**Kick-off memo: automatic parallel seam welder in a nitrogen glovebox**

Makers of hermetic electronic packages now bake, lid, weld and inspect on separate benches, and parts pick up moisture in between. They want one machine that does all four in dry nitrogen and sorts out rejects. We expect to sell 10 a year.

**Work**
- Flat metal lids, 12 to 160 mm on a side; roller force adjustable from 3 to 18 N.
- 150 packages an hour at 20 × 14 mm.
- Customers' trays have a 200 mm square footprint. One bake takes at least 15 trays, at 180 °C and below 0.2 mbar.
- Parts enter and leave without letting air into the box.

**Atmosphere**
- Oxygen and moisture each below 20 ppm; leakage below 0.1 vol% an hour.
- A stuck gas valve must not take the box beyond ±18 mbar.
- Welding rollers are changed without opening the box. Gloves have 203 mm cuffs.

**Site**
- Clean room at 20 to 25 °C. Space with doors shut: 5.0 m long, 2.4 m deep, 2.8 m high. Mass up to 3.6 t.
- Supplies: 400 V three-phase, fused at 40 A; nitrogen at 5 bar; 5% hydrogen in nitrogen.
- Vacuum and leak-test connections are ISO-KF 40.
- Safety to IEC 60204-1 and ISO 13855.

**Cost**
Build cost below €380,000, with little money tied up in dedicated tooling.

**Our means**
We do assembly, wiring, leak testing, machining, fabrication and sheet metal. Regular suppliers cover castings, forgings, mouldings, extrusions, rubber, springs, plating, painting, circuit boards and automation components.

# The design

## What the brief asks of the machine

At 150 packages an hour, each station has 24 s per package. A 20 × 14 lid needs one pass along each pair of edges: 34 mm, or 6.8 s at 5 mm/s. Four roller strokes of 19 mm at 20 mm/s add 3.8 s. Welding therefore fits, but at a single station it would leave only about 13 s for table moves, lid picking, camera work and inspection.

The other governing loads are:

- **Oven doors:** 0.59 × 0.66 m inside the seal × 101 kPa = 39 kN each.
- **Box:** small pressure on very large panes.
- **Rollers:** only 3 to 18 N, so the electrode's own weight matters.

## Keeping 24 seconds per package

| Choice | Taken | Rejected, and why |
|---|---|---|
| Work | Three stations: tack, seam, inspect | One station puts every operation into the same 24 s |
| Transport | Six-axis robot hanging from a rail | A floor rail would have to cross the tables' slides, or stand between them and the gloves |
| Roller spacing | A screw and motor for each head | One left-and-right-hand screw closes only on the middle; pockets lie up to 70 mm off it |
| Inner oven door | Slides to the rear | A hinged leaf would sweep about 610 mm into the robot's space |
| Bake heat | A mat under every shelf | Heated walls reach trays in vacuum mainly by radiation, and heat the doors too |

The robot rail has 2,570 mm of stroke and serves the oven on the left, the exit lock on the right, two buffer racks and the stations. Four steel portals carry it. It hangs 240 mm in front of their posts. Even 2,000 N on one 60 × 80 × 4 beam, which allows for a reaching arm and the rail's overhang, gives 2,000 × 240 / 22,000 mm³ = 22 MPa. Stiffness and sway matter more than strength, and are still to be tested with the arm stretched out.

A tray is 12 mm aluminium with 36 pockets and weighs about 1 kg. Two tunnels take the fork's tines. A peg enters an edge notch and pushes the tray against hooks at the tine tips, so it cannot slide off.

## Two rollers that find any pocket

The table moves front to back and turns 90°. The two heads move sideways independently, which replaces a third table axis. The gap between roller tips opens to 202 mm. A 160 mm lid, lapped 3 mm at each edge, needs 154 mm.

At the small end, a 12 mm lid lapped 2 mm leaves 8 mm between the tips. The 4 mm suction nozzle can still hold the lid there while it is tacked, with 2 mm each side at its tip and about 1 mm at its shoulder.

Each electrode floats 5 mm on its lift. A 1.2 mm wire spring gives about 3.6 N/mm under a load cell. A softer tare spring, at 0.39 N/mm × 15 mm = 5.9 N, carries the estimated 5.8 N of moving weight. The lid therefore feels about 2 N at first touch and 20 N after 4.5 mm.

Welding current would have to cross the rolling contacts of a ball bearing. Instead, the copper roller turns on a fixed, silver-plated copper axle, and the electrode force presses the bore on it. Wear is the price, at a rate not yet known, so one M4 screw releases the roller. A G10 block isolates the electrode from its head.

## An oven that atmosphere holds shut

Both doors lie on the high-pressure side of their seats. Vacuum presses them home, and their cylinders only have to fold a lip seal and hold against a few millibar the other way. One door is released only while the other is proved shut.

The inner door is 20 mm 6061. As a simply supported plate, 0.34 × 0.101 × 560² / 20² gives 27 MPa away from its holes. It weighs about 22 kg; steel of that thickness would weigh three times as much on the slide.

The shell is 5 mm 304 with a rib round it. The longer free span is 155 mm: 0.101 × 155² / (2 × 5²) = 49 MPa away from its ports. Without the rib the span is 295 mm and the stress 176 MPa, above the proof stress of 304 at 200 °C.

Nine shelves hold two trays each. Nine 300 W mats heat about 64 kg of aluminium by 160 K in roughly an hour, before losses. The exit lock uses the same lower shell, flanges, ladders and shelves, without heaters.

## A box with few holes

The chamber is welded 304. Its walls and roof are 3 mm, with four tubes stiffening the roof; a 6 mm roof would add about 148 kg. Stations, racks and portals are screwed into blind holes in bars seal-welded under the 6 mm floor. Of all the screw holes, only some behind the front window frames lead from the box to the outside, and their screws have O-rings.

A 2 mm orifice limits nitrogen filling to about 185 l/min at 5 bar. The two-way relief valve opens at 12 mbar and passes 400 l/min at 15 mbar. The blower is rated at 145 m³/h, or 18 changes an hour of the 7.9 m³ box; what it moves against the drag of filters, valves and purifier has yet to be worked out.

Ten front glove ports serve the work. Four rear ports reach the tack and seam rollers, 530 mm in from the outer faces of their panes. The oval spigots have a girth of 664 mm, which stretches a 203 mm cuff by 4%.

## Ten machines a year: stock, sheet and bought axes

The cost aim rules out casting patterns and favours bought linear axes; the narrow weld heads are built up from bought guides, screws and motors. Structural parts come from tube, sheet and plate. Port caps are the exception: 140 a year justify a small drawing die.

| Pieces | Material | Process and its demand |
|---|---|---|
| Stand, cladding frame, portals | S235 | Sawn tube and laser-cut plate, welded, powder coated; closed tubes need vents |
| Cladding | DC01, 1.5 mm | Laser cut, folded; flanges stiffen it |
| Chamber, oven bodies | 304 | Laser cut, bent, welded; seal faces milled |
| Station beds, bridges, oven doors, trays | 6061 | Milled or routed from plate |
| Rack posts and rails | 6063 | Sawn from stock profile |
| Electrode arms; rollers and axles | Copper ETP; CuCr1Zr | Milled; turned |
| Panes | Polycarbonate, 10 mm | Routed, including port openings |
| Port caps | Aluminium 1050, 1.5 mm | Drawn and trimmed |
| Electrode springs | 304 | Coiled, closed ends |

Bought items include the robot, linear axes, turntables, weld inverters and transformers, cameras, pump, blower, valves, gloves, seals and controls.

## Getting three metres of rail into a closed box

1. Weld and level the stand and cladding frame; lower in the chamber.
2. Set the portals and weld on the roof.
3. Pass the 3 m rail through the left oven opening.
4. Fit ovens, doors, electrics, gas and vacuum lines.
5. Slide the bench-aligned welding stations through the rear windows. Bring inspection, racks and robot through the front.
6. Wire the chamber, close the windows, then fit the cladding.

## Check against the brief

| Target | Verdict |
|---|---|
| Lids 12–160 mm | Missed at the large end. The rollers cover the range, but the nozzle's 2 mm bore lifts about 25 g (3.1 mm² × 0.08 N/mm² = 0.25 N), and a 160 mm Kovar lid 0.25 mm thick weighs 53 g. Large lids and rejects need wider nozzles before release, which the model still lacks. To be worked out are a tip that lifts the largest lid and yet passes the 8 mm between the rollers on the smallest, and the heaviest package that the reject pick must carry |
| Force 3–18 N | Not yet shown: about 2–20 N by calculation, but 0.3 mm in the spring's length shifts it by 1 N, and strap pull and guide friction are left out. The load cells can't feel those two, so calibrate at the roller |
| 150 packages/h | To be tested; one robot serves everything |
| 15 trays of 200 mm | Room for 18 (9 × 2), if they have the fork's tunnels and notch. Buyers must be asked whether theirs do; otherwise the fork must change |
| 180 °C, 0.2 mbar | To be tested; designed for 200 °C and 0.13 mbar |
| No air at transfer | To be tested; the doors are interlocked, and oven and exit lock are pumped out and refilled with nitrogen |
| 20 ppm; 0.1 vol%/h | To be tested |
| ±18 mbar | Relief capacity met: 400 l/min at 15 mbar, against 185 from the filling valve or 283 drawn by the pump through an open oven; panes to be tested |
| Rollers changed with box shut | To be tested; the rollers are within reach of the rear gloves, but the hands must pass the bridge and transformer |
| 203 mm cuffs | Met: stretched 4% |
| 5.0 × 2.4 × 2.8 m | Met: 4.43 × 2.08 × 2.47 m over handles, main switch and signal tower |
| 3.6 t | Estimated 3.0 t before purifier filling; to be weighed |
| 40 A supply | Met: 35 A with every load at its rating |
| Site gases; KF40 | Met: the manifold takes both gases, and the vacuum lines and the purifier's gas loop join by KF40; a leak tester goes on one of these joints, opened for it |
| Room at 20–25 °C | To be tested; two filter fans cool the electrical cabinet |
| IEC 60204-1, ISO 13855 | ISO 13855 missed: the light curtain is too close, and the port caps have no switches yet. IEC 60204-1 to be assessed; a lockable main switch is fitted |
| €380,000 | Not costed; stock material, shared oven parts and bought axes serve it. Bought items, shop hours and the caps' drawing die must be priced |

Weak spots still open:

- **Panes:** the linear plate formula gives a 35 mm bow for a wide pane at 15 mbar, ignoring its ports. Membrane tension will reduce this, but how far the edges then tilt in a gasket squeezed by 1.5 mm must be worked out, and the edge seal needs a pressure test.
- **Hand protection:** the light curtain behind the front ports is too close to the moving axes to satisfy ISO 13855 alone. Screwed port caps are the guard during automatic running. Before release all fourteen, front and rear, must therefore get safety switches that stop robot, drives and cylinders as soon as a cap is lifted, so glove work will interrupt production. Still to be worked out are the switches' seats in the port rings, clear of the gloves' O-rings, and their leads to the safety relay. The measured stopping time then decides, by ISO 13855, whether the caps need locks as well.
- **Roller changes:** one rear panel comes off for the seam station, two for the tack station, and the main switch must be locked off.
- **Purifier:** there is only one, so welding stops while it regenerates. How often and how long must be set against the hourly output; if it costs too much, a second purifier is needed.

design.py (build123d, millimetres) builds the pieces and their assembly, and ends with product, the parts list, where each made piece names the folder of its shop programs. Its other words: bodies: what moves as one, the first standing still; joins: how the copies of a body hold; joints: a tree, each at 0 in the pose drawn; stops: copies that meet at the end of a range; couples: gears, screws, belts and cables; springs: their two ends; cables: drawn only; order: each copy with the way it comes from, and how far; show: about six seconds of the product at work; bends: pressed aside as the other moves; yearly: how many are made in a year; spec: the ratings, loads, sizes and flows of such a product; drives: what moves each axis; tools: tool points with their payload; harnesses: wires and cables with their ends, holds and runs, cut to length; fills: oil, gas, sand, potting or vacuum in a vessel, not drawn. Part 1 of 8:

FILE: design.py
"""Automatic parallel seam welder in a nitrogen glovebox.

A bake oven (left) and an exit lock (right) open into a stainless chamber. A robot on an overhead rail carries
trays between them, two buffer racks and three stations: lid placing and tacking, seam welding, inspection.
Each module has its sizes, its pieces, and a fit_...() that puts them in place in the order of assembly.
"""

import functools
import math
from collections import Counter, namedtuple
from contextlib import contextmanager

from build123d import *


# ---------------------------------------------------------------- main sizes
HALF_LENGTH, FRONT, TOP, SKIRT = 2130, -140, 2212, 44  # outside of the cladding; the window frames lie at y = 0
BACK = 1900
SHEET = 1.5
FLOOR, FLOOR_T, WALL = 800, 6, 3  # top of the chamber's floor; plate thicknesses
FLOOR_BAR_Y, FLOOR_BAR_W, FLOOR_BAR_T = (400, 831, 1349, 1670), 50, 18  # tapped bars below the floor
CHAMBER_HALF, CHAMBER_FRONT, CHAMBER_BACK = 1815, 21, 1700  # inside faces
CEILING = 2100
OVEN_Y, OVEN_Z, OVEN_W, OVEN_H = 360, 1205, 560, 630  # middle and clear size of both oven mouths
OVEN_RIM = 55
PORTAL_X = (-1000, -250, 450, 922)
RAIL_Y, ROBOT_X = 610, -1186
TACK_X, SEAM_X, INSPECT_X = -572, 142, 685  # middles of the three stations
RACK_X, RACK_Y = (-1328, 1170), 1280
TRAY, TRAY_T = 200, 12

STEEL, CLAD_STEEL, INOX = "mild steel S235", "steel DC01", "stainless steel 304"
ALU, ALU_PROFILE, ALU_SHEET, COPPER = "aluminium 6061-T6", "aluminium 6063-T6", "aluminium 5052-H32", "copper"
BUSBAR_COPPER, ELECTRODE_COPPER = "copper ETP", "copper CuCr1Zr"
GREY, WHITE, BEIGE = "#aab2b6 paint", "#e8e8ea paint", "#d2d0c6 paint"
SATIN, SILVER, BLACK = "anodised aluminium", "#cfd0d4 paint", "black plastic"

X, Y, Z = Vector(1, 0, 0), Vector(0, 1, 0), Vector(0, 0, 1)
CUT = Mode.SUBTRACT
HALF_TURN = Rot(0, 0, 180)
SIDES = (-1, 1)
PITCH = {2.5: 0.45, 3: 0.5, 4: 0.7, 5: 0.8, 6: 1, 8: 1.25, 10: 1.5, 12: 1.75, 16: 2}
CLEAR = {2.5: 2.9, 3: 3.4, 4: 4.5, 5: 5.5, 6: 6.6, 8: 9, 10: 11}
HEAD = {2.5: 4.5, 3: 5.5, 4: 7, 5: 8.5, 6: 10, 8: 13}
COUNTERBORE = {3: 6.5, 4: 8, 5: 10, 6: 11, 8: 15}
G1_4, G1_8 = (13.16, 1.337), (9.73, 0.907)  # ISO 228 pipe threads: diameter and pitch
VENT_D, SHACKLE_D = 4, 18
TIE_HOLE, TIE_BRIDGE = 5, 14  # a cable tie passes two holes so far apart, or one hole near an edge


# ---------------------------------------------------------------- sketches and features
def span(size, middle=0):
    return (middle - size / 2, middle + size / 2)


def row(count, pitch, middle=0):
    return [middle + pitch * (k - (count - 1) / 2) for k in range(count)]


def grid(us, vs):
    return [(u, v) for u in us for v in vs]


def diagonal(du, dv, u=0, v=0):
    return [(u - du / 2, v - dv / 2), (u + du / 2, v + dv / 2)]


def rect(u, v, r=0):
    with BuildSketch() as sketch:
        with Locations((sum(u) / 2, sum(v) / 2)):
            size = abs(u[1] - u[0]), abs(v[1] - v[0])
            RectangleRounded(*size, r) if r else Rectangle(*size)
    return sketch.sketch


def rects(size, spots):
    with BuildSketch() as sketch:
        with Locations(*spots):
            Rectangle(*size)
    return sketch.sketch


def discs(d, spots=((0, 0),)):
    with BuildSketch() as sketch:
        with Locations(*spots):
            Circle(d / 2)
    return sketch.sketch


def ovals(size, spots=((0, 0),), grow=0):
    with BuildSketch() as sketch:
        with Locations(*spots):
            Ellipse(size[0] / 2 + grow, size[1] / 2 + grow)
    return sketch.sketch


def slots(length, width, spots, angle=0):
    with BuildSketch() as sketch:
        with Locations(*spots):
            SlotOverall(length, width, rotation=angle)
    return sketch.sketch


def hexagon(flats):
    with BuildSketch() as sketch:
        RegularPolygon(flats / 2, 6, major_radius=False)
    return sketch.sketch


def outline(*corners):
    """A polygon through (u, v) or (u, v, radius)."""
    with BuildSketch() as sketch:
        Polygon(*[c[:2] for c in corners], align=None)
        for c in corners:
            if len(c) > 2:
                fillet(sketch.vertices().sort_by_distance((c[0], c[1], 0))[0], c[2])
    return sketch.sketch


def folded(t, *corners):
    """Section of a bent sheet: the corners lie on one face, the metal to their left. Inside radius t, or a corner's third number."""
    points = [Vector(*c[:2]) for c in corners]
    lefts = [Z.cross((b - a).normalized()) for a, b in zip(points, points[1:])]
    near, far = [], []
    for corner, p, before, after in zip(corners, points, [lefts[0], *lefts], [*lefts, lefts[-1]]):
        q = p + (before + after) * (t / (1 + before.dot(after)))
        r, turn = corner[2] if len(corner) > 2 else t, before.cross(after).Z
        radii = [(), ()] if abs(turn) < 1e-9 else [(r + t,), (r,)] if turn > 0 else [(r,), (r + t,)]
        near.append((p.X, p.Y, *radii[0]))
        far.append((q.X, q.Y, *radii[1]))
    return outline(*near, *far[::-1])


def spot(axis, level, u, v):
    """A sketch's (u, v) is (y, z) across x, (x, z) across y and (x, y) across z."""
    return Vector({"x": (level, u, v), "y": (u, level, v), "z": (u, v, level)}[axis])


def pull(sketch, axis, ends, mode=Mode.ADD):
    """Extrudes a sketch along an axis from one level to the other."""
    plane = {"x": Plane.YZ.offset(ends[0]), "y": Plane.XZ.offset(-ends[0]), "z": Plane.XY.offset(ends[0])}[axis]
    extrude(plane * sketch, amount=ends[1] - ends[0], dir=spot(axis, 1, 0, 0), mode=mode)


def block(x, y, z, mode=Mode.ADD):
    pull(rect(x, y), "z", z, mode)


def boss(d, axis, ends, spots=((0, 0),)):
    pull(discs(d, spots), axis, ends)


def bore(d, axis, ends, spots=((0, 0),)):
    pull(discs(d, spots), axis, ends, CUT)


def sunk(m, axis, ends, spots, deep=None):
    """Clearance holes for cap screws, counterbored from the first level."""
    bore(CLEAR[m], axis, ends, spots)
    bore(COUNTERBORE[m], axis, (ends[0], ends[0] + math.copysign(deep or m + 1, ends[1] - ends[0])), spots)


def thread(m, axis, ends, spots=((0, 0),), male=False, pitch=None):
    """Tapped holes or threaded stems, plain at the major diameter."""
    (boss if male else bore)(m, axis, ends, spots)
    THREADS.extend({"male": male, "d": m, "pitch": pitch or PITCH[m], "from": list(spot(axis, ends[0], *s)), "to": list(spot(axis, ends[1], *s))} for s in spots)


def turned(axis, *profile, mode=Mode.ADD):
    """Revolves a profile of (radius, level) or (radius, level, corner radius) about an axis."""
    plane = {"x": Plane.YX, "y": Plane.XY, "z": Plane.XZ}[axis]
    revolve(plane * outline(*profile), Axis((0, 0, 0), spot(axis, 1, 0, 0)), mode=mode)


def tube(w, h, wall, axis, ends):
    """Cold-formed hollow section."""
    pull(rect(span(w), span(h), 2 * wall), axis, ends)
    pull(rect(span(w - 2 * wall), span(h - 2 * wall), wall), axis, ends, CUT)


def weld_vent(axis, wall_at, at=(0, 0)):
    """Lets the air out of a tube that is welded shut at both ends."""
    bore(VENT_D, axis, (wall_at, 0), [at])


def tie_holes(axis, ends, spots, across):
    """Two holes at each spot, side by side along the sketch's u (0) or v (1)."""
    bore(TIE_HOLE, axis, ends, [(u + k * (1 - across), v + k * across) for u, v in spots for k in span(TIE_BRIDGE)])


def bent_pipe(d, wall, radius, corners):
    with BuildPart() as part:
        with BuildLine() as path:
            FilletPolyline(*corners, radius=radius)
        with BuildSketch(Plane(corners[0], z_dir=Vector(corners[1]) - Vector(corners[0]))):
            Circle(d / 2)
            Circle(d / 2 - wall, mode=CUT)
        sweep(path=path.wire())
    return part.part


def pan(x, z, t=SHEET, **flanges):
    """A panel with its outer face on y = 0. left, right, top, bottom: (depth, from, to) of a flange folded toward +y."""
    edge = {"left": (x[0], 1), "right": (x[1], -1), "bottom": (z[0], 1), "top": (z[1], -1)}
    flat = {side: at + 2 * t * inward * (side in flanges) for side, (at, inward) in edge.items()}
    block((flat["left"], flat["right"]), (0, t), (flat["bottom"], flat["top"]))
    for side, (depth, *ends) in flanges.items():
        at, inward = edge[side]
        path = [(at, depth), (at, 0), (at + 3 * t * inward, 0)][::inward]
        if side in ("left", "right"):
            pull(folded(t, *path), "z", ends)
        else:
            pull(folded(t, *[(v, u) for u, v in path[::-1]]), "x", ends)


# ---------------------------------------------------------------- the parts list
PIECES, PLACES, BODIES, THREADS = {}, {}, {"frame": []}, []
JOINS, JOINTS, STOPS, DRIVES, COUPLES, SPRINGS, BENDS, HARNESSES, ARM_HOSES, TOOLS, MATES = ([] for _ in range(11))
STEPS = [[]]


def listed(facts, name=None, threaded=True):
    """Enters a make_...() in the parts list, under the name that the function has."""

    def enter(build):
        @functools.cache
        @functools.wraps(build)
        def make():
            THREADS.clear()
            part = build()
            make.threads = list(THREADS)
            if threaded and THREADS:
                PIECES[make.piece]["threads"] = make.threads
            return part

        folder = build.__name__.removeprefix("make_")
        make.piece = name or folder.replace("_", " ").capitalize()
        PIECES[make.piece] = dict(facts) if "bought" in facts else {"folder": folder, **facts}
        return make

    return enter


def made(material, finish=None, threaded=False, **more):
    return listed({"material": material, "finish": finish or material, **more}, threaded=threaded)


def bought(what, material, finish=None, grams=None, **more):
    return listed({"bought": what, "material": material, "finish": finish or material, **({"grams": grams} if grams else {}), **more})


def copies(make):
    return [place * make() for place in PLACES[make.piece]]


def join(how, first, *others):
    JOINS.extend([other, first, how] for other in others)


class Site:
    """A frame of reference on one body, in which pieces are put."""

    def __init__(self, frame=Location(), body="frame"):
        self.frame, self.body = frame, body

    def at(self, place):
        return Site(self.frame * place, self.body)

    def point(self, *p):
        return [round(v, 3) for v in (self.frame * Pos(*p)).position]

    def way(self, v):
        return [round(c, 6) + 0 for c in (self.frame * Pos(v)).position - self.frame.position]

    def nearest(self, piece, *p):
        """The copy of a piece that has its origin nearest to a point."""
        gaps = [math.dist(place.position, self.point(*p)) for place in PLACES[piece]]
        return f"{piece}-{gaps.index(min(gaps)) + 1}"

    def copy(self, make, place=Location()):
        PLACES.setdefault(make.piece, []).append(self.frame * place)
        name = f"{make.piece}-{len(PLACES[make.piece])}"
        BODIES.setdefault(self.body, []).append(name)
        return name

    def step(self, names, *moves):
        """One step of the order; the moves lead from its place outward."""
        if len(moves) > 1:
            STEPS[-1].append({"put": names, "path": [self.way(m) for m in moves]})
        elif moves and STEPS[-1]:
            STEPS[-1].append({"put": names, "from": self.way(moves[0].normalized()), "travel": round(moves[0].length)})
        else:
            STEPS[-1].append({"put": names})
        return names

    def put(self, make, place=Location(), *moves):
        return self.step([self.copy(make, place)], *moves)[0]

    def wrap(self, make, place=Location()):
        """A band or rubber ring that is opened and closed round what is there."""
        STEPS[-1].append({"put": [self.copy(make, place)], "in_place": "opened"})
        return STEPS[-1][-1]["put"][0]

    def put_all(self, make, places, *moves):
        return self.step([self.copy(make, place) for place in places], *moves)

    def fasten(self, make, way, level, spots, *moves):
        """Screws that bear on a level and come from one side: "+z", "-y" and so on."""
        out = spot(way[1], int(way[0] + "1"), 0, 0)
        return self.put_all(make, [Plane(spot(way[1], level, *s), z_dir=out).location for s in spots], out * (make.length + 2), *moves)

    def meanwhile(self, shifts):
        """Copies that are slid off their places for the latest step."""
        STEPS[-1][-1]["aside"] = {copy: self.way(shift) for copy, shift in shifts.items()}

    @contextmanager
    def aside(self, name, *moves):
        """What is put within is built on the bench, and then comes in as one."""
        STEPS.append([])
        yield
        steps = STEPS.pop()
        STEPS[-1].append({"group": name, "steps": steps})
        self.step(["@" + name], *moves)

    def joint(self, name, kind, axis, travel=None, place=Location(), **more):
        """A joint on this body; gives the site on the body that it moves."""
        moved = Site(self.frame * place, name)
        moved.entry = {"name": name, "type": kind, "on": self.body, "moves": name, "at": moved.point(0, 0, 0), "axis": moved.way(axis), **more}
        if travel:
            moved.entry["range"] = sorted(travel)
        JOINTS.append(moved.entry)
        return moved

    def drive(self, by, rated, peak, speed, brake=False, **more):
        DRIVES.append({"joint": self.body, "by": list(by), "rated": rated, "peak": peak, "speed": speed, "brake": brake, **more})


GROUND, HERE = Site(), Location()


# ---------------------------------------------------------------- standard parts
def standard(name, what, length, build):
    make = listed({"bought": what, "material": INOX, "finish": INOX}, name)(build)
    make.length = length
    return make


@functools.cache
def cap_screw(m, length):
    def build():
        with BuildPart() as part:
            boss(m, "z", (-length, 0))
            boss(HEAD[m], "z", (0, m))
            pull(hexagon(0.8 * m), "z", (0.45 * m, m), CUT)
        return part.part

    return standard(f"Cap screw M{m}x{length}", f"ISO4762 M{m}x{length}", length, build)


@functools.cache
def button_screw(m, length):
    def build():
        with BuildPart() as part:
            boss(m, "z", (-length, 0))
            turned("z", (0, 0), (0.95 * m, 0), (0.95 * m, 0.1 * m), (0.75 * m, 0.35 * m), (0.4 * m, 0.55 * m), (0, 0.55 * m))
            pull(hexagon(0.6 * m), "z", (0.2 * m, m), CUT)
        return part.part

    return standard(f"Button screw M{m}x{length}", f"ISO7380 M{m}x{length}", length, build)


@functools.cache
def sealing_screw(m, length):
    def build():
        with BuildPart() as part:
            thread(m, "z", (0, -length), male=True)
            turned("z", (0, 0), (m, 0), (m, 0.25 * m), (0.5 * m, 0.6 * m), (0, 0.6 * m))
            pull(hexagon(0.6 * m), "z", (0.2 * m, m), CUT)
        return part.part

    return standard(f"Sealing screw M{m}x{length}", f"self-sealing button screw M{m} x {length}, with an O-ring under its head", length, build)


@functools.cache
def vented_screw(m, length):
    def build():
        with BuildPart() as part:
            thread(m, "z", (0, -length), male=True)
            turned("z", (0, 0), (0.95 * m, 0), (0.95 * m, 0.1 * m), (0.75 * m, 0.35 * m), (0.4 * m, 0.55 * m), (0, 0.55 * m))
            pull(hexagon(0.6 * m), "z", (0.2 * m, m), CUT)
            bore(m / 4, "z", (-length, m))
        return part.part

    return standard(f"Vented screw M{m}x{length}", f"vented button screw M{m} x {length} for vacuum", length, build)


@functools.cache
def hex_nut(m):
    flats, high = {4: (7, 3.2)}[m]

    def build():
        with BuildPart() as part:
            pull(hexagon(flats), "z", (0, high))
            bore(m, "z", (0, high))
        return part.part

    return standard(f"Hex nut M{m}", f"ISO4032 M{m}", 2 * high, build)


@functools.cache
def shoulder_screw(d, length, m):
    def build():
        with BuildPart() as part:
            boss(d - 0.03, "z", (-length, 0))
            thread(m, "z", (-length, -length - 1.5 * m), male=True)
            boss(d + 4, "z", (0, m - 0.5))
            pull(hexagon(d / 2), "z", (1, m), CUT)
        return part.part

    return standard(f"Shoulder screw {d}x{length}", f"shoulder screw {d} x {length}, M{m}", length + 1.5 * m, build)


@functools.cache
def bearing(code, ring):
    d, race, outside, width = {626: (6, 10.2, 19, 6)}[code]

    def build():
        with BuildPart() as part:
            boss(race if ring == "inner" else outside, "z", (0, width))
            bore(d if ring == "inner" else race + 0.1, "z", (0, width))
        return part.part

    return standard(f"Bearing {code} {ring} ring", f"BEARING {code}", width, build)


def energy_chain(width, link, height, fixed_run, moving_run):
    """Its fixed end lies on z = 0 at the origin, and both runs go toward -y to the bend."""
    r, pitch = height / 2, 1.4 * link
    with BuildPart() as part:
        boss(height, "x", span(width), [(-fixed_run, r)])
        bore(height - 2 * link, "x", span(width), [(-fixed_run, r)])
        block(span(width), (-fixed_run, 0), (0, height), CUT)
        block(span(width), (-fixed_run, 0), (0, link))
        block(span(width), (-fixed_run, moving_run - fixed_run), (height - link, height))
        bend, top = CHAIN_WALL - fixed_run - r, height - CHAIN_WALL
        way = folded(link - 2 * CHAIN_WALL, (moving_run - fixed_run, top), (bend, top, r - link), (bend, CHAIN_WALL, r - link), (0, CHAIN_WALL))
        pull(way, "x", span(width - 2 * CHAIN_WALL), CUT)
        gaps = [(-fixed_run + k * pitch, z) for run, z in ((fixed_run, link), (moving_run, height - link)) for k in range(1, int(run / pitch))]
        pull(slots(link, link / 3, gaps, 90), "x", span(width), CUT)
        block(span(width), (0, 20), (0, 2.5))
        bore(CLEAR[4], "z", (0, 2.5), [(0, CHAIN_EYE)])
        pull(outline((17, 2), (20, 2), (20, 3), (32, 3), (32, CHAIN_TONGUE[2]), (17, CHAIN_TONGUE[2])), "x", span(8))
    return part.part


CHAIN_WALL = 2
CHAIN_EYE = 11  # from the fixed end of an energy chain to its screw
CHAIN_TONGUE = (0, 26, 5)  # where the cables are tied to that end
CHAIN_END_T, CHAIN_STUD = 2, 12  # the bracket at the moving end, and its stud from that end


@functools.cache
def chain_end(width, link):
    def build():
        with BuildPart() as part:  # the last link is pinned between its cheeks; the pins are left out
            block(span(width + 2 * CHAIN_END_T), span(2 * CHAIN_STUD), (-link, 0))
            block(span(width + 0.1), span(2 * CHAIN_STUD), (-link, 0.05 - CHAIN_END_T), CUT)
            thread(4, "z", (0, 7), male=True)
        return part.part

    return standard(f"Chain end {width}x{link}", f"moving-end bracket {width} x {link} of an energy chain, with stud M4", 7, build)


def fit_chain_end(site, size, plate_t):
    """Under the plate that tows the chain."""
    site.put(chain_end(*size), HERE, Z * -12)
    site.fasten(hex_nut(4), "+z", plate_t, [(0, 0)])


def fit_chain(site, make, place, *moves):
    site.put(make, place, *moves)
    site.at(place).fasten(button_screw(4, 8), "+z", 2.5, [(0, CHAIN_EYE)])


# ================================================================ stand and cabinet
STAND_TUBE, STAND_WALL, BAY = 60, 3, 740
LEG_X = [BAY * (k - 2.5) for k in range(6)]
BAY_X = [BAY * (k - 2) for k in range(5)]
LEG_Y = (197, 1670)
STAND_Y = sum(LEG_Y) / 2
STAND_HALF = LEG_X[-1] + STAND_TUBE / 2
STAND_FRONT = LEG_Y[0] - STAND_TUBE / 2
LOW_RAIL_Z, HIGH_RAIL_Z = 80, FLOOR - FLOOR_T - FLOOR_BAR_T - STAND_TUBE / 2
CROSS_LENGTH = LEG_Y[1] - LEG_Y[0] - STAND_TUBE
FOOT_X, FOOT_Y, FOOT_PLATE_T = [LEG_X[k] for k in (0, 2, 3, 5)], (350, 1590), 8
DECK_T = 3
FAN_AT, FAN_CUT_OUT = (700, -170), 125  # on each deck
LANE_X, LANE_TIE_Y, DECK_REAR_TIES = (230, 280, 330, 380), (-180, 280), grid(span(900), [680])  # where looms are tied to each deck
DECK = LOW_RAIL_Z + STAND_TUBE / 2 + DECK_T
HOLD_DOWN_X, HOLD_DOWN_Y = (LEG_X[0], LEG_X[-1]), FLOOR_BAR_Y[0:3:2]  # the screws that hold the chamber
FACE_TUBE = 30
FACE_Y = STAND_FRONT - FACE_TUBE
FACE_HALF = LEG_X[4] + FACE_TUBE / 2
LEDGE_Z = (685, 770)
DOORWAY_Z = (SKIRT + FACE_TUBE, LEDGE_Z[0] - 1)
DOOR_W, DOOR_DEPTH, DOOR_GAP = 350, 20, 2.5
DOOR_H = DOORWAY_Z[1] - DOORWAY_Z[0] - 2 * DOOR_GAP
DOOR_HEEL = 16  # from the pivot to the door's edge
DOOR_PIVOT = DOOR_W + 1.5 - DOOR_HEEL  # from the middle of a pair
DOOR_SWING = 120
LOCK_X, LOCK_Z = DOOR_PIVOT - 37, 415  # the handle's spindle, from the lower pivot
LOCK_SCREW_Z = -95
DOOR_SWITCH_Z = 30  # its screw, above the cams
CLAD_TUBE, CLAD_WALL = 40, 2.5
CLAD_X = HALF_LENGTH - SHEET - CLAD_TUBE / 2
CLAD_INSIDE = CLAD_X - CLAD_TUBE / 2
BATTEN_X = (FACE_HALF + 5, CLAD_INSIDE)
BATTEN_MIDDLE, BATTEN_Z = sum(BATTEN_X) / 2, (100, 660)
BATTEN_SCREWS = (-445, 0, 445)


@made(STEEL, GREY)
def make_stand_rail():
    with BuildPart() as part:
        tube(STAND_TUBE, STAND_TUBE, STAND_WALL, "x", span(2 * STAND_HALF))
    return part.part


@made(STEEL, GREY)
def make_stand_cross_tube():
    with BuildPart() as part:
        tube(STAND_TUBE, STAND_TUBE, STAND_WALL, "y", span(CROSS_LENGTH))
        weld_vent("z", -STAND_TUBE / 2)
    return part.part


@made(STEEL, GREY)
def make_stand_leg():
    with BuildPart() as part:
        tube(STAND_TUBE, STAND_TUBE, STAND_WALL, "z", (0, HIGH_RAIL_Z - LOW_RAIL_Z - STAND_TUBE))
        weld_vent("y", STAND_TUBE / 2, (0, STAND_TUBE))
    return part.part


@made(STEEL, GREY)
def make_stand_foot_tube():
    with BuildPart() as part:
        tube(STAND_TUBE, STAND_TUBE, STAND_WALL, "y", span(CROSS_LENGTH))
        bore(18, "z", (-STAND_TUBE, 0), [(0, y - STAND_Y) for y in FOOT_Y])
    return part.part


@made(STEEL, GREY)
def make_stand_hold_down_tube():
    with BuildPart() as part:
        tube(STAND_TUBE, STAND_TUBE, STAND_WALL, "y", span(CROSS_LENGTH))
        for d, wall in ((CLEAR[8], STAND_TUBE / 2), (COUNTERBORE[8], -STAND_TUBE / 2)):  # the screw's head passes the lower wall
            bore(d, "z", (0, wall), [(0, y - STAND_Y) for y in HOLD_DOWN_Y])
    return part.part


@made(STEEL, GREY)
def make_stand_deck():
    with BuildPart() as part:
        block(span(STAND_HALF - 2), span(CROSS_LENGTH - 2), (-DECK_T, 0))
        thread(5, "z", (-DECK_T, 0), DECK_PANEL_TAPS)
        thread(6, "z", (-DECK_T, 0), DECK_PURIFIER_TAPS)
        tie_holes("z", (-DECK_T, 0), grid([s * x for s in SIDES for x in LANE_X], LANE_TIE_Y), 0)
        tie_holes("z", (-DECK_T, 0), DECK_REAR_TIES, 1)
        pull(rect(span(FAN_CUT_OUT, FAN_AT[0]), span(FAN_CUT_OUT, FAN_AT[1]), 2), "z", (-DECK_T, 0), CUT)
    return part.part


@bought("snap-in filter fan 24 V 6 W, 60 m3/h, for a cut-out of 125", "ABS V0", "#c9cdd0 plastic", 520)
def make_cabinet_fan():
    half, deep = FAN_CUT_OUT / 2 - 0.2, 55
    with BuildPart() as part:  # it draws air from below; the vents of the rear and end panels let it out
        pull(rect(span(148), span(148), 6), "z", (0, 5))
        pull(rect(span(2 * half), span(2 * half), 4), "z", (-deep, 0))
        for s in SIDES:
            pull(outline((s * half, -DECK_T - 0.1), (s * (half + 0.8), -DECK_T - 0.1), (s * half, -DECK_T - 5)), "x", span(30))
        bore(116, "z", (-deep, 5))
        boss(48, "z", (-35, 5))
        for angle in (0, 60, 120):
            pull(slots(120, 3, [(0, 0)], angle), "z", (-30, 5))
    return part.part


@made(STEEL, GREY)
def make_foot_plate():
    with BuildPart() as part:
        pull(rect(span(46), (FOOT_Y[0] - STAND_Y - 40, FOOT_Y[1] - STAND_Y + 40), 4), "z", (-FOOT_PLATE_T, 0))
        thread(16, "z", (-FOOT_PLATE_T, 0), [(0, y - STAND_Y) for y in FOOT_Y])
    return part.part


@bought("levelling foot M16 x 70, base 80, 15 kN", STEEL, "zinc steel", 420)
def make_levelling_foot():
    with BuildPart() as part:
        turned("z", (0, 0), (40, 0), (40, 6), (14, 15), (0, 15))
        pull(hexagon(22), "z", (15, 24))
        thread(16, "z", (24, 90), male=True)
    return part.part


def face_rail(side):
    with BuildPart() as part:
        tube(FACE_TUBE, FACE_TUBE, CLAD_WALL, "x", span(2 * FACE_HALF))
        pivots = [x + s * DOOR_PIVOT for x in BAY_X[1:4] for s in SIDES]
        thread(5, "z", (side * FACE_TUBE / 2, 0), grid(pivots, [(DOOR_DEPTH - FACE_TUBE) / 2]))
    return part.part


@made(STEEL, GREY)
def make_cabinet_sill():
    return face_rail(1)


@made(STEEL, GREY)
def make_cabinet_lintel():
    return face_rail(-1)


@made(STEEL, GREY)
def make_cabinet_mullion():
    with BuildPart() as part:
        tube(FACE_TUBE, FACE_TUBE, CLAD_WALL, "z", (0, DOORWAY_Z[1] - DOORWAY_Z[0]))
        weld_vent("x", FACE_TUBE / 2, (0, FACE_TUBE))
    return part.part


@made(STEEL, GREY)
def make_cabinet_stop_bar():
    with BuildPart() as part:  # both doors shut on it and their cams turn behind it
        block(span(30), (0, FACE_TUBE - DOOR_DEPTH), (0, DOORWAY_Z[1] - DOORWAY_Z[0]))
        thread(5, "y", (FACE_TUBE - DOOR_DEPTH, 0), [(0, DOOR_GAP + LOCK_Z + DOOR_SWITCH_Z)])
    return part.part


@bought("twin inductive door interlock switch 24 V 1 W, with captive screw M5", "PBT-GF30", "#e2c21c plastic", 45)
def make_door_switch():
    with BuildPart() as part:  # it closes while the cams of both doors lie behind the stop bar
        pull(outline((0, 16), (5, 16), (5, -10), (20, -10, 2), (20, DOOR_SWITCH_Z + 14, 2), (0, DOOR_SWITCH_Z + 14)), "x", span(30))
        thread(5, "y", (0, -8), [(0, DOOR_SWITCH_Z)], male=True)
    return part.part


@made(STEEL, GREY)
def make_stand_batten():
    with BuildPart() as part:
        tube(FACE_TUBE, FACE_TUBE, CLAD_WALL, "x", span(BATTEN_X[1] - BATTEN_X[0]))
        thread(5, "y", (-FACE_TUBE / 2, 0), grid(BATTEN_SCREWS, [0]))
    return part.part


@made(CLAD_STEEL, GREY)
def make_cabinet_door_left():
    x = (-DOOR_HEEL, DOOR_W - DOOR_HEEL)
    across, upright = (DOOR_DEPTH, x[0] + 3.5, x[1] - 3.5), (DOOR_DEPTH, 3.5, DOOR_H - 3.5)
    with BuildPart() as part:
        pan(x, (0, DOOR_H), left=upright, right=upright, top=across, bottom=across)
        bore(6.2, "z", (0, DOOR_H), [(0, DOOR_DEPTH / 2)])
        bore(18, "y", (0, SHEET), [(LOCK_X, LOCK_Z)])
        bore(CLEAR[4], "y", (0, SHEET), [(LOCK_X, LOCK_Z + LOCK_SCREW_Z)])
    return part.part


def mirrored(make):
    with BuildPart() as part:
        mirror(make(), Plane.YZ)
    return part.part


@made(CLAD_STEEL, GREY)
def make_cabinet_door_right():
    return mirrored(make_cabinet_door_left)


SWING_LOCK = "swing-handle cabinet lock 125 x 26 with key cylinder"


@bought(SWING_LOCK, "zinc", "#55585a paint", 90)
def make_lock_housing():
    with BuildPart() as part:
        pull(slots(126, 26, [(0, -47)], 90), "y", (-8, 0))
        boss(17.6, "y", (0, 16))
        boss(16, "y", (-12, -8), [(0, LOCK_SCREW_Z)])
        block(span(1.5), (-12, -9), span(9, LOCK_SCREW_Z), CUT)
        bore(10.1, "y", (-8, 16))
        thread(4, "y", (0, -7.5), [(0, LOCK_SCREW_Z)])
    return part.part


@bought(SWING_LOCK, "zinc", "chrome", 60)
def make_lock_handle():
    with BuildPart() as part:
        pull(slots(94, 16, [(0, -37)], 90), "y", (-15, -8.1))
        boss(10, "y", (-8.1, FACE_TUBE))
        block(span(7), (FACE_TUBE, FACE_TUBE + 2.8), span(7))
        thread(5, "y", (FACE_TUBE + 2.8, FACE_TUBE - 9))
    return part.part


@made(STEEL, "zinc steel")
def make_lock_cam():
    with BuildPart() as part:
        pull(rect((-9, 34), span(18), 6), "y", (0, 3))
        block(span(7.2), (0, 3), span(7.2), CUT)
    return part.part


def fit_stand():
    """MIG welded in a jig. Gives the battens that carry the cladding's frame, and the decks."""

    def level(z, drilled, drilled_x, legs=((), ())):
        front = GROUND.put(make_stand_rail, Pos(0, LEG_Y[0], z), Z * 100)
        cross = {x: GROUND.put(drilled if x in drilled_x else make_stand_cross_tube, Pos(x, STAND_Y, z), Z * 100) for x in LEG_X}
        rear = GROUND.put(make_stand_rail, Pos(0, LEG_Y[1], z), Z * 100)
        join("weld", front, *cross.values(), *legs[0])
        join("weld", rear, *cross.values(), *legs[1])
        return (front, rear), cross

    low, low_cross = level(LOW_RAIL_Z, make_stand_foot_tube, FOOT_X)
    for x in FOOT_X:
        join("weld", low_cross[x], GROUND.put(make_foot_plate, Pos(x, STAND_Y, LOW_RAIL_Z - STAND_TUBE / 2), Z * -30))
    decks = GROUND.put_all(make_stand_deck, [Pos(x, STAND_Y, DECK) for x in span(STAND_HALF)], Z * 30)
    JOINS.extend([decks[x > 0], bearer, "weld"] for x, bearer in low_cross.items())
    legs = [GROUND.put_all(make_stand_leg, [Pos(x, y, LOW_RAIL_Z + STAND_TUBE / 2) for x in xs], Z * 100) for xs, y in zip((LEG_X, FOOT_X), LEG_Y)]
    for rail, standing in zip(low, legs):
        join("weld", rail, *standing)
    high, high_cross = level(HIGH_RAIL_Z, make_stand_hold_down_tube, HOLD_DOWN_X, legs)
    for x in PANEL_HANGER_X:
        join("weld", high_cross[x], GROUND.put(make_panel_hanger, Pos(x, PANEL_Y - PANEL_HANGER_T / 2, DECK + PANEL_HANGER_Z) * Rot(0, 0, 180 * (x > 0)), Z * -30))
    join("weld", high[1], *GROUND.put_all(make_pipe_saddle, [Pos(x, VACUUM_Y, VACUUM_Z) for x in BAY_X[::4]], Y * 60))
    y = FACE_Y + FACE_TUBE / 2
    sill = GROUND.put(make_cabinet_sill, Pos(0, y, SKIRT + FACE_TUBE / 2), Y * -60)
    uprights = GROUND.put_all(make_cabinet_mullion, [Pos(x, y, DOORWAY_Z[0]) for x in LEG_X[1:5]], Y * -60)
    uprights = uprights + GROUND.put_all(make_cabinet_stop_bar, [Pos(x, FACE_Y + DOOR_DEPTH, DOORWAY_Z[0]) for x in BAY_X[1:4]], Y * -60)
    lintel = GROUND.put(make_cabinet_lintel, Pos(0, y, DOORWAY_Z[1] + FACE_TUBE / 2), Y * -60)
    join("weld", sill, low[0], *uprights)
    join("weld", lintel, *legs[0][1:5], *uprights)
    battens = {}
    for s in SIDES:
        lower, upper = GROUND.put_all(make_stand_batten, [Pos(s * BATTEN_MIDDLE, y, z) for z in BATTEN_Z], Y * -60)
        rear = GROUND.put(make_stand_batten, Pos(s * BATTEN_MIDDLE, 2 * STAND_Y - y, BATTEN_Z[0]) * HALF_TURN, Y * 60)
        JOINS.extend([batten, rail, "weld"] for batten, rail in zip((lower, rear), low))
        join("weld", upper, *legs[0][::-s][:2])
        battens[s] = (lower, rear), (upper,)
    GROUND.put_all(make_levelling_foot, [Pos(x, y, 0) for x, y in grid(FOOT_X, FOOT_Y)], Z * -70)
    return battens, decks


def fit_cabinet_doors():
    from_the_end = Y * 100, X * 3500
    for pair, x in enumerate(BAY_X[1:4]):
        for s, make in zip(SIDES, (make_cabinet_door_left, make_cabinet_door_right)):
            name = f"cabinet door {2 * pair + (s > 0) + 1}"
            pivot = Pos(x + s * DOOR_PIVOT, FACE_Y + DOOR_DEPTH / 2, DOORWAY_Z[0] + DOOR_GAP)
            hinge = GROUND.at(pivot)
            door = GROUND.joint(name, "hinge", Z * s, (0, DOOR_SWING), pivot, after={name + " handle": 90})
            lock = Pos(-s * LOCK_X, -DOOR_DEPTH / 2, LOCK_Z)
            handle = door.joint(name + " handle", "hinge", Y * -s, (0, 90), lock)
            with GROUND.aside(name, Y * -400):
                leaf = door.put(make, Pos(0, -DOOR_DEPTH / 2, 0))
                handle.entry["holds_by"] = door.step([door.copy(make_lock_housing, lock), handle.copy(make_lock_handle)], Y * -50)
                door.at(lock).fasten(button_screw(4, 8), "+y", SHEET, [(0, LOCK_SCREW_Z)])
            hinge.fasten(shoulder_screw(6, 5, 5), "+z", 5 - DOOR_GAP, [(0, 0)], X * -s * 60, Z * 60, *from_the_end)
            hinge.fasten(shoulder_screw(6, 4, 5), "-z", DOOR_H + DOOR_GAP - 4, [(0, 0)], X * -s * 60, Z * -60, *from_the_end)  # the door hangs on this one's head
            handle.put(make_lock_cam, Pos(0, FACE_TUBE, 0) * Rot(0, 90 + 90 * s, 0), *from_the_end)
            handle.fasten(button_screw(5, 10), "+y", FACE_TUBE + 3, [(0, 0)], *from_the_end)
            STOPS.append({"joint": name, "at": 0, "between": [leaf, f"Cabinet stop bar-{pair + 1}"]})
        GROUND.put(make_door_switch, Pos(x, STAND_FRONT, DOORWAY_Z[0] + DOOR_GAP + LOCK_Z), *from_the_end)


# ================================================================ cladding
CLAD_Y = (FRONT + SHEET + CLAD_TUBE / 2, BACK - SHEET - CLAD_TUBE / 2)
CLAD_MIDDLE, CLAD_DEPTH = sum(CLAD_Y) / 2, CLAD_Y[1] - CLAD_Y[0] - CLAD_TUBE
CLAD_TOP = TOP - 2 * SHEET
DEEP_RAIL = 80
TOP_RAIL_Z, LEDGE_RAIL_Z = CLAD_TOP - DEEP_RAIL / 2, LEDGE_Z[0] + SHEET + DEEP_RAIL / 2
SOFFIT, OPENING_HALF, HEADER_JOINT, SEAM_GAP = 1814, 1870, 722, 1
HEADER_SCREW_X, HEADER_SCREW_Z = (-1440, -757, -687, 0, 687, 757, 1440), (1918, 2150)
JAMB_X, PILASTER_SCREW_Z, CORNER_SCREW_Z = 1935, (738, 1750), (100, 1750)
PILASTER_SCREWS = grid([JAMB_X], PILASTER_SCREW_Z) + grid([CLAD_X], CORNER_SCREW_Z)
KNEE_Z = (SKIRT, LEDGE_Z[0] - SEAM_GAP)
LEDGE_L = 2 * OPENING_HALF + 5
LEDGE_RETURN, LEDGE_TAB, LEDGE_SCREWS = 20, 80, grid((-1700, -570, 570, 1700), [FRONT + 12])  # four tabs, welded inside its lower edge, are screwed to the rail from below
SOFFIT_X, SOFFIT_SCREWS = row(3, LEDGE_L / 3), grid(row(3, 500), [FRONT + 31])  # three covers close it from below
BUTTON_GROUP_X, BUTTON_PITCH, BUTTON_Y = (-758, 0, 758), 80, -65
SERVICE_W, SERVICE_T = 165, 4  # the fixed plate at the rear where mains, network and gases come in
REAR_W, REAR_SCREWS, REAR_RAIL_Z = (2 * HALF_LENGTH - SERVICE_W) / 3, span(1100), SKIRT + CLAD_TUBE / 2
REAR_X = [k * REAR_W - SERVICE_W / 2 for k in (-1, 0, 1)]
REAR_SCREW_X, REAR_HOOK = [u - x for x in REAR_X for u in REAR_SCREWS], 12
ROOF_W = 1392
CORNER_TIE_Z = (850, 400)  # where the mains cable is tied to a rear post
END_W, END_SCREWS = (BACK - FRONT) / 2 - SHEET, span(800)
END_TIE_Y = (-700, -300)  # from the middle of an end rail, where the lines of an oven's latch lie on it
END_SCREW_Y = [s * END_W / 2 + u for s in SIDES for u in END_SCREWS]
TOWER_X, TOWER_Y, TOWER_D, TOWER_FOOT, TOWER_TIER = -1835, -55, 48, 85, 58
TOWER_SCREWS = grid(span(30), [0])


@made(STEEL, GREY)
def make_front_corner_post():
    with BuildPart() as part:
        tube(CLAD_TUBE, CLAD_TUBE, CLAD_WALL, "z", (SKIRT, CLAD_TOP))
        thread(5, "y", (-CLAD_TUBE / 2, 0), grid([0], CORNER_SCREW_Z + HEADER_SCREW_Z))
    return part.part


@made(STEEL, GREY)
def make_rear_corner_post():
    with BuildPart() as part:
        tube(CLAD_TUBE, CLAD_TUBE, CLAD_WALL, "z", (SKIRT, CLAD_TOP))
        tie_holes("x", (-CLAD_TUBE / 2, 0), grid([0], CORNER_TIE_Z), 0)
    return part.part


def cladding_rail(length, height, face_holes=(), under_holes=()):
    with BuildPart() as part:
        tube(CLAD_TUBE, height, CLAD_WALL, "x", span(length))
        weld_vent("y", CLAD_TUBE / 2, (length / 2 - 50, 0))
        if face_holes:
            thread(5, "y", (-CLAD_TUBE / 2, 0), face_holes)
        if under_holes:
            thread(5, "z", (-height / 2, 0), under_holes)
    return part.part


@made(STEEL, GREY)
def make_front_top_rail():
    return cladding_rail(2 * CLAD_INSIDE, DEEP_RAIL, grid(HEADER_SCREW_X, [HEADER_SCREW_Z[1] - TOP_RAIL_Z]))


@made(STEEL, GREY)
def make_header_rail():
    return cladding_rail(2 * CLAD_INSIDE, CLAD_TUBE, grid(HEADER_SCREW_X, [0]))


@made(STEEL, GREY)
def make_ledge_rail():
    screws = LEDGE_SCREWS + [(x + u, y) for x in SOFFIT_X for u, y in SOFFIT_SCREWS]
    return cladding_rail(2 * CLAD_INSIDE, DEEP_RAIL, grid(span(2 * JAMB_X), [PILASTER_SCREW_Z[0] - LEDGE_RAIL_Z]), [(x, y - CLAD_Y[0]) for x, y in screws])


@made(STEEL, GREY)
def make_rear_top_rail():
    return cladding_rail(2 * CLAD_INSIDE, DEEP_RAIL, grid(REAR_SCREW_X, [HEADER_SCREW_Z[1] - TOP_RAIL_Z]))


@made(STEEL, GREY)
def make_rear_rail():
    return cladding_rail(2 * CLAD_INSIDE, CLAD_TUBE)


@made(STEEL, GREY)
def make_end_top_rail():
    return cladding_rail(CLAD_DEPTH, DEEP_RAIL, grid(END_SCREW_Y, [HEADER_SCREW_Z[1] - TOP_RAIL_Z]))


@made(STEEL, GREY)
def make_end_rail():
    with BuildPart() as part:
        add(cladding_rail(CLAD_DEPTH, CLAD_TUBE, grid(END_SCREW_Y, [0])))
        tie_holes("z", (CLAD_TUBE / 2, 0), [(s * y, 0) for s in SIDES for y in END_TIE_Y], 1)
    return part.part


@made(STEEL, GREY)
def make_jamb_tube():
    with BuildPart() as part:
        tube(CLAD_TUBE, CLAD_TUBE, CLAD_WALL, "z", (LEDGE_RAIL_Z + DEEP_RAIL / 2 - PILASTER_SCREW_Z[1], HEADER_SCREW_Z[0] - CLAD_TUBE / 2 - PILASTER_SCREW_Z[1]))
        thread(5, "y", (-CLAD_TUBE / 2, 0))
    return part.part


def header_panel(x):
    high = TOP - SOFFIT
    with BuildPart() as part:
        pan(x, (0, high), top=(14, max(x[0], 4 - HALF_LENGTH), x[1]), bottom=(-FRONT - 2, max(x[0], -OPENING_HALF), x[1]))
        if x[0] < -OPENING_HALF:
            block((x[0], -OPENING_HALF - 2), (0, SHEET), (0, 2 * SHEET))
        bore(CLEAR[5], "y", (0, SHEET), [(u, v - SOFFIT) for u, v in grid((-CLAD_X, *HEADER_SCREW_X), HEADER_SCREW_Z) if x[0] < u < x[1]])
    return part.part


@made(CLAD_STEEL, GREY)
def make_header_middle():
    return header_panel(span(2 * (HEADER_JOINT - SEAM_GAP)))


@made(CLAD_STEEL, GREY)
def make_header_left():
    return header_panel((-HALF_LENGTH, -HEADER_JOINT - SEAM_GAP))


@made(CLAD_STEEL, GREY)
def make_header_right():
    return mirrored(make_header_left)


@made(CLAD_STEEL, GREY)
def make_pilaster_left():
    top, left = SOFFIT - SEAM_GAP, OPENING_HALF - HALF_LENGTH
    with BuildPart() as part:  # below the ledge it narrows to the cheek of the knee room
        pan((left, 0), (LEDGE_Z[0], top), right=(15 - FRONT, LEDGE_Z[1], top))
        pan((left, OPENING_HALF - CLAD_INSIDE + SHEET), (SKIRT, LEDGE_Z[0]), right=(FACE_Y - FRONT - 2, SKIRT, LEDGE_Z[0] - 2))
        bore(CLEAR[5], "y", (0, SHEET), [(OPENING_HALF - x, z) for x, z in PILASTER_SCREWS])
    return part.part


@made(CLAD_STEEL, GREY)
def make_pilaster_right():
    return mirrored(make_pilaster_left)


@made(CLAD_STEEL, GREY)
def make_control_ledge():
    high = LEDGE_Z[1] - LEDGE_Z[0]
    with BuildPart() as part:
        pull(folded(SHEET, (15, high), (FRONT, high), (FRONT, 0)), "x", span(LEDGE_L))
        bore(22.5, "z", (high - SHEET, high), [(x + k * BUTTON_PITCH, BUTTON_Y) for x in BUTTON_GROUP_X for k in range(-2, 3)])  # IEC 60947-5-1, size 22
    return part.part


@made(CLAD_STEEL, GREY)
def make_ledge_tab():
    with BuildPart() as part:
        block(span(LEDGE_TAB), (FRONT + SHEET, FRONT + LEDGE_RETURN), (0, SHEET))
        bore(CLEAR[5], "z", (0, SHEET), [(0, LEDGE_SCREWS[0][1])])
    return part.part


@made(CLAD_STEEL, GREY)
def make_ledge_soffit():
    with BuildPart() as part:  # it comes off to reach the buttons' nuts and terminals
        block(span(LEDGE_L / 3 - SEAM_GAP), (FRONT + LEDGE_RETURN + SEAM_GAP, FACE_Y - 2), (0, SHEET))
        bore(CLEAR[5], "z", (0, SHEET), SOFFIT_SCREWS)
    return part.part

KNEE_SCREWS = [*grid(BATTEN_SCREWS, BATTEN_Z[:1]), *grid(BATTEN_SCREWS[::2], BATTEN_Z[1:])]


@made(CLAD_STEEL, GREY)
def make_knee_panel_left():
    x = (BATTEN_MIDDLE - CLAD_INSIDE + 0.5, BATTEN_MIDDLE - FACE_HALF - 0.5)
    with BuildPart() as part:
        pan(x, KNEE_Z, right=(DOOR_DEPTH, KNEE_Z[0] + 3.5, KNEE_Z[1] - 3.5), top=(DOOR_DEPTH, x[0], x[1] - 3.5), bottom=(DOOR_DEPTH, x[0], x[1] - 3.5))
        bore(CLEAR[5], "y", (0, SHEET), KNEE_SCREWS)
    return part.part


@made(CLAD_STEEL, GREY)
def make_knee_panel_right():
    return mirrored(make_knee_panel_left)


def vents(columns, z):
    pull(slots(120, 8, grid(columns, [z + 22 * k for k in range(8)])), "y", (0, SHEET), CUT)


END_PANEL_SCREWS = grid(END_SCREWS, (BATTEN_Z[0], HEADER_SCREW_Z[1]))
REAR_PANEL_SCREWS = grid(REAR_SCREWS, HEADER_SCREW_Z[1:])


def end_panel(for_oven):
    """Its stiffening flange, at the seam between two of them, is on the right."""
    with BuildPart() as part:
        pan(span(END_W - SEAM_GAP), (SKIRT, TOP - SHEET), top=(CLAD_TUBE, *span(END_W - 2 * CLAD_TUBE - 4)), right=(20, BATTEN_Z[1] + 25, CLAD_TOP - DEEP_RAIL - 5))
        bore(CLEAR[5], "y", (0, SHEET), END_PANEL_SCREWS)
        if for_oven:
            pull(rect(span(OVEN_W + 2 * OVEN_RIM + 8, OVEN_Y - CLAD_MIDDLE + END_W / 2), span(OVEN_H + 2 * OVEN_RIM + 8, OVEN_Z), 12), "y", (0, SHEET), CUT)
        else:
            vents((-150, 0, 150), 280)
    return part.part


@made(CLAD_STEEL, GREY)
def make_oven_panel_right():
    return end_panel(True)


@made(CLAD_STEEL, GREY)
def make_oven_panel_left():
    return mirrored(make_oven_panel_right)


@made(CLAD_STEEL, GREY)
def make_end_panel_left():
    return end_panel(False)


@made(CLAD_STEEL, GREY)
def make_end_panel_right():
    return mirrored(make_end_panel_left)


@made(CLAD_STEEL, GREY)
def make_rear_panel():
    foot, hook, ends = SKIRT + CLAD_TUBE, SHEET + CLAD_TUBE + 0.5, span(REAR_W - 100)
    with BuildPart() as part:  # it stands hooked on the rear rail, and lifts off for service
        pan(span(REAR_W - SEAM_GAP), (foot, TOP), top=(14, *span(REAR_W - SEAM_GAP)), bottom=(20, *ends))
        pull(folded(SHEET, (20, foot), (hook, foot), (hook, foot - REAR_HOOK)), "x", ends)
        bore(CLEAR[5], "y", (0, SHEET), REAR_PANEL_SCREWS)
        vents((-300, 300), 280)
        vents((-300, 300), 1920)
    return part.part


def roof_panel(for_tower):
    rib = (30, *span(CLAD_DEPTH - 10))
    with BuildPart() as part:
        pan(span(ROOF_W - SEAM_GAP), span(CLAD_DEPTH + 2 * CLAD_TUBE - 4), left=rib, right=rib)
        for x in span(ROOF_W - SEAM_GAP):
            block(span(4 * SHEET, x), (0, rib[0]), span(40), CUT)  # finger room, to lift it by
        if for_tower:
            u, v = TOWER_X + ROOF_W, TOWER_Y - CLAD_MIDDLE
            bore(14, "y", (0, SHEET), [(u, v)])
            bore(CLEAR[4], "y", (0, SHEET), [(u + a, v + b) for a, b in TOWER_SCREWS])
            bore(VENT_SPIGOT + 12, "y", (0, SHEET), [(VENT_X + ROOF_W, VENT_Y + y - CLAD_MIDDLE) for y in VENT_PORT_Y])
    return part.part


@made(CLAD_STEEL, GREY)
def make_roof_panel():
    return roof_panel(False)


@made(CLAD_STEEL, GREY)
def make_tower_roof_panel():
    return roof_panel(True)


TOWER = "LED signal tower 24 V 4 W, three tiers, with buzzer"


@bought(TOWER, "ABS", "white plastic", 140)
def make_tower_foot():
    with BuildPart() as part:
        turned("z", (0, 0), (22, 0), (22, 10), (16, 14), (16, TOWER_FOOT - 16), (TOWER_D / 2, TOWER_FOOT - 8), (TOWER_D / 2, TOWER_FOOT), (0, TOWER_FOOT))
        thread(4, "z", (0, 9), TOWER_SCREWS)
    return part.part


def tower_tier():
    with BuildPart() as part:
        turned("z", (0, 0), (TOWER_D / 2, 0), (TOWER_D / 2, TOWER_TIER, 2), (0, TOWER_TIER))
    return part.part


@bought(TOWER, "PC", "#2f7d32 plastic", 50)
def make_tower_green_tier():
    return tower_tier()


@bought(TOWER, "PC", "#f4b63f plastic", 50)
def make_tower_amber_tier():
    return tower_tier()


@bought(TOWER, "PC", "#c0281e plastic", 50)
def make_tower_red_tier():
    return tower_tier()


def panel_button(*head):
    with BuildPart() as part:
        turned("z", (0, 0), (14.5, 0), *head)
        thread(22, "z", (0, -14), male=True, pitch=1)
        boss(19, "z", (-42, -14))
    return part.part


FLUSH_HEAD = ((14.5, 8, 1), (12, 8), (12, 12, 1.5), (0, 12))


@bought("illuminated push button 22 mm, green, 24 V", "PC", "#1f9d62 plastic", 35)
def make_start_button():
    return panel_button(*FLUSH_HEAD)


@bought("illuminated push button 22 mm, white, 24 V", "PC", "white plastic", 35)
def make_function_button():
    return panel_button(*FLUSH_HEAD)


@bought("illuminated push button 22 mm, red, 24 V", "PC", "#d8323c plastic", 35)
def make_stop_button():
    return panel_button(*FLUSH_HEAD)


@bought("emergency stop button 22 mm, mushroom head, two break contacts", "PC", "#d0281e plastic", 60)
def make_emergency_stop():
    return panel_button((14.5, 10), (11, 10), (11, 17), (18, 17), (18, 29, 4), (0, 31))


@bought("ring nut M22 x 1 for push button", "PA6", BLACK, 3)
def make_button_nut():
    with BuildPart() as part:
        pull(hexagon(27), "z", (0, 5))
        thread(22, "z", (0, 5), pitch=1)
    return part.part


def fit_cladding_frame(battens):
    """MIG welded to the stand's battens; it stays open at the top for the chamber. Gives the top rails."""
    posts = {}
    for s in SIDES:
        turn = Rot(0, 0, 90 * s)
        rails = GROUND.put_all(make_end_rail, [Pos(s * CLAD_X, CLAD_MIDDLE, z) * turn for z in BATTEN_Z], X * s * 60)
        for rail, bearers in zip(rails, battens[s]):
            join("weld", rail, *bearers)
        posts[s] = GROUND.put(make_front_corner_post, Pos(s * CLAD_X, CLAD_Y[0], 0), Y * -60), GROUND.put(make_rear_corner_post, Pos(s * CLAD_X, CLAD_Y[1], 0), Y * 60)
        top = GROUND.put(make_end_top_rail, Pos(s * CLAD_X, CLAD_MIDDLE, TOP_RAIL_Z) * turn, Z * 100)
        for post in posts[s]:
            join("weld", post, *rails, top)
    front = [GROUND.put(make, Pos(0, CLAD_Y[0], z), Y * -60) for make, z in ((make_ledge_rail, LEDGE_RAIL_Z), (make_header_rail, HEADER_SCREW_Z[0]), (make_front_top_rail, TOP_RAIL_Z))]
    rear = [GROUND.put(make, Pos(0, CLAD_Y[1], z) * HALF_TURN, Y * 60) for make, z in ((make_rear_rail, REAR_RAIL_Z), (make_rear_top_rail, TOP_RAIL_Z))]
    for s in SIDES:
        join("weld", posts[s][0], *front)
        join("weld", posts[s][1], *rear)
        join("weld", GROUND.put(make_jamb_tube, Pos(s * JAMB_X, CLAD_Y[0], PILASTER_SCREW_Z[1]), Y * -60), *front[:2])
    join("weld", GROUND.put(make_service_plate, Pos(SERVICE_X, SERVICE_Y, 0), Y * 60), posts[1][1], *rear)
    return front[-1], rear[-1]


def fit_panel(make, place, screws, out=60, lift=()):
    site = GROUND.at(place)
    site.put(make, HERE, *lift, Y * -out)
    site.fasten(button_screw(5, 10), "-y", 0, screws)
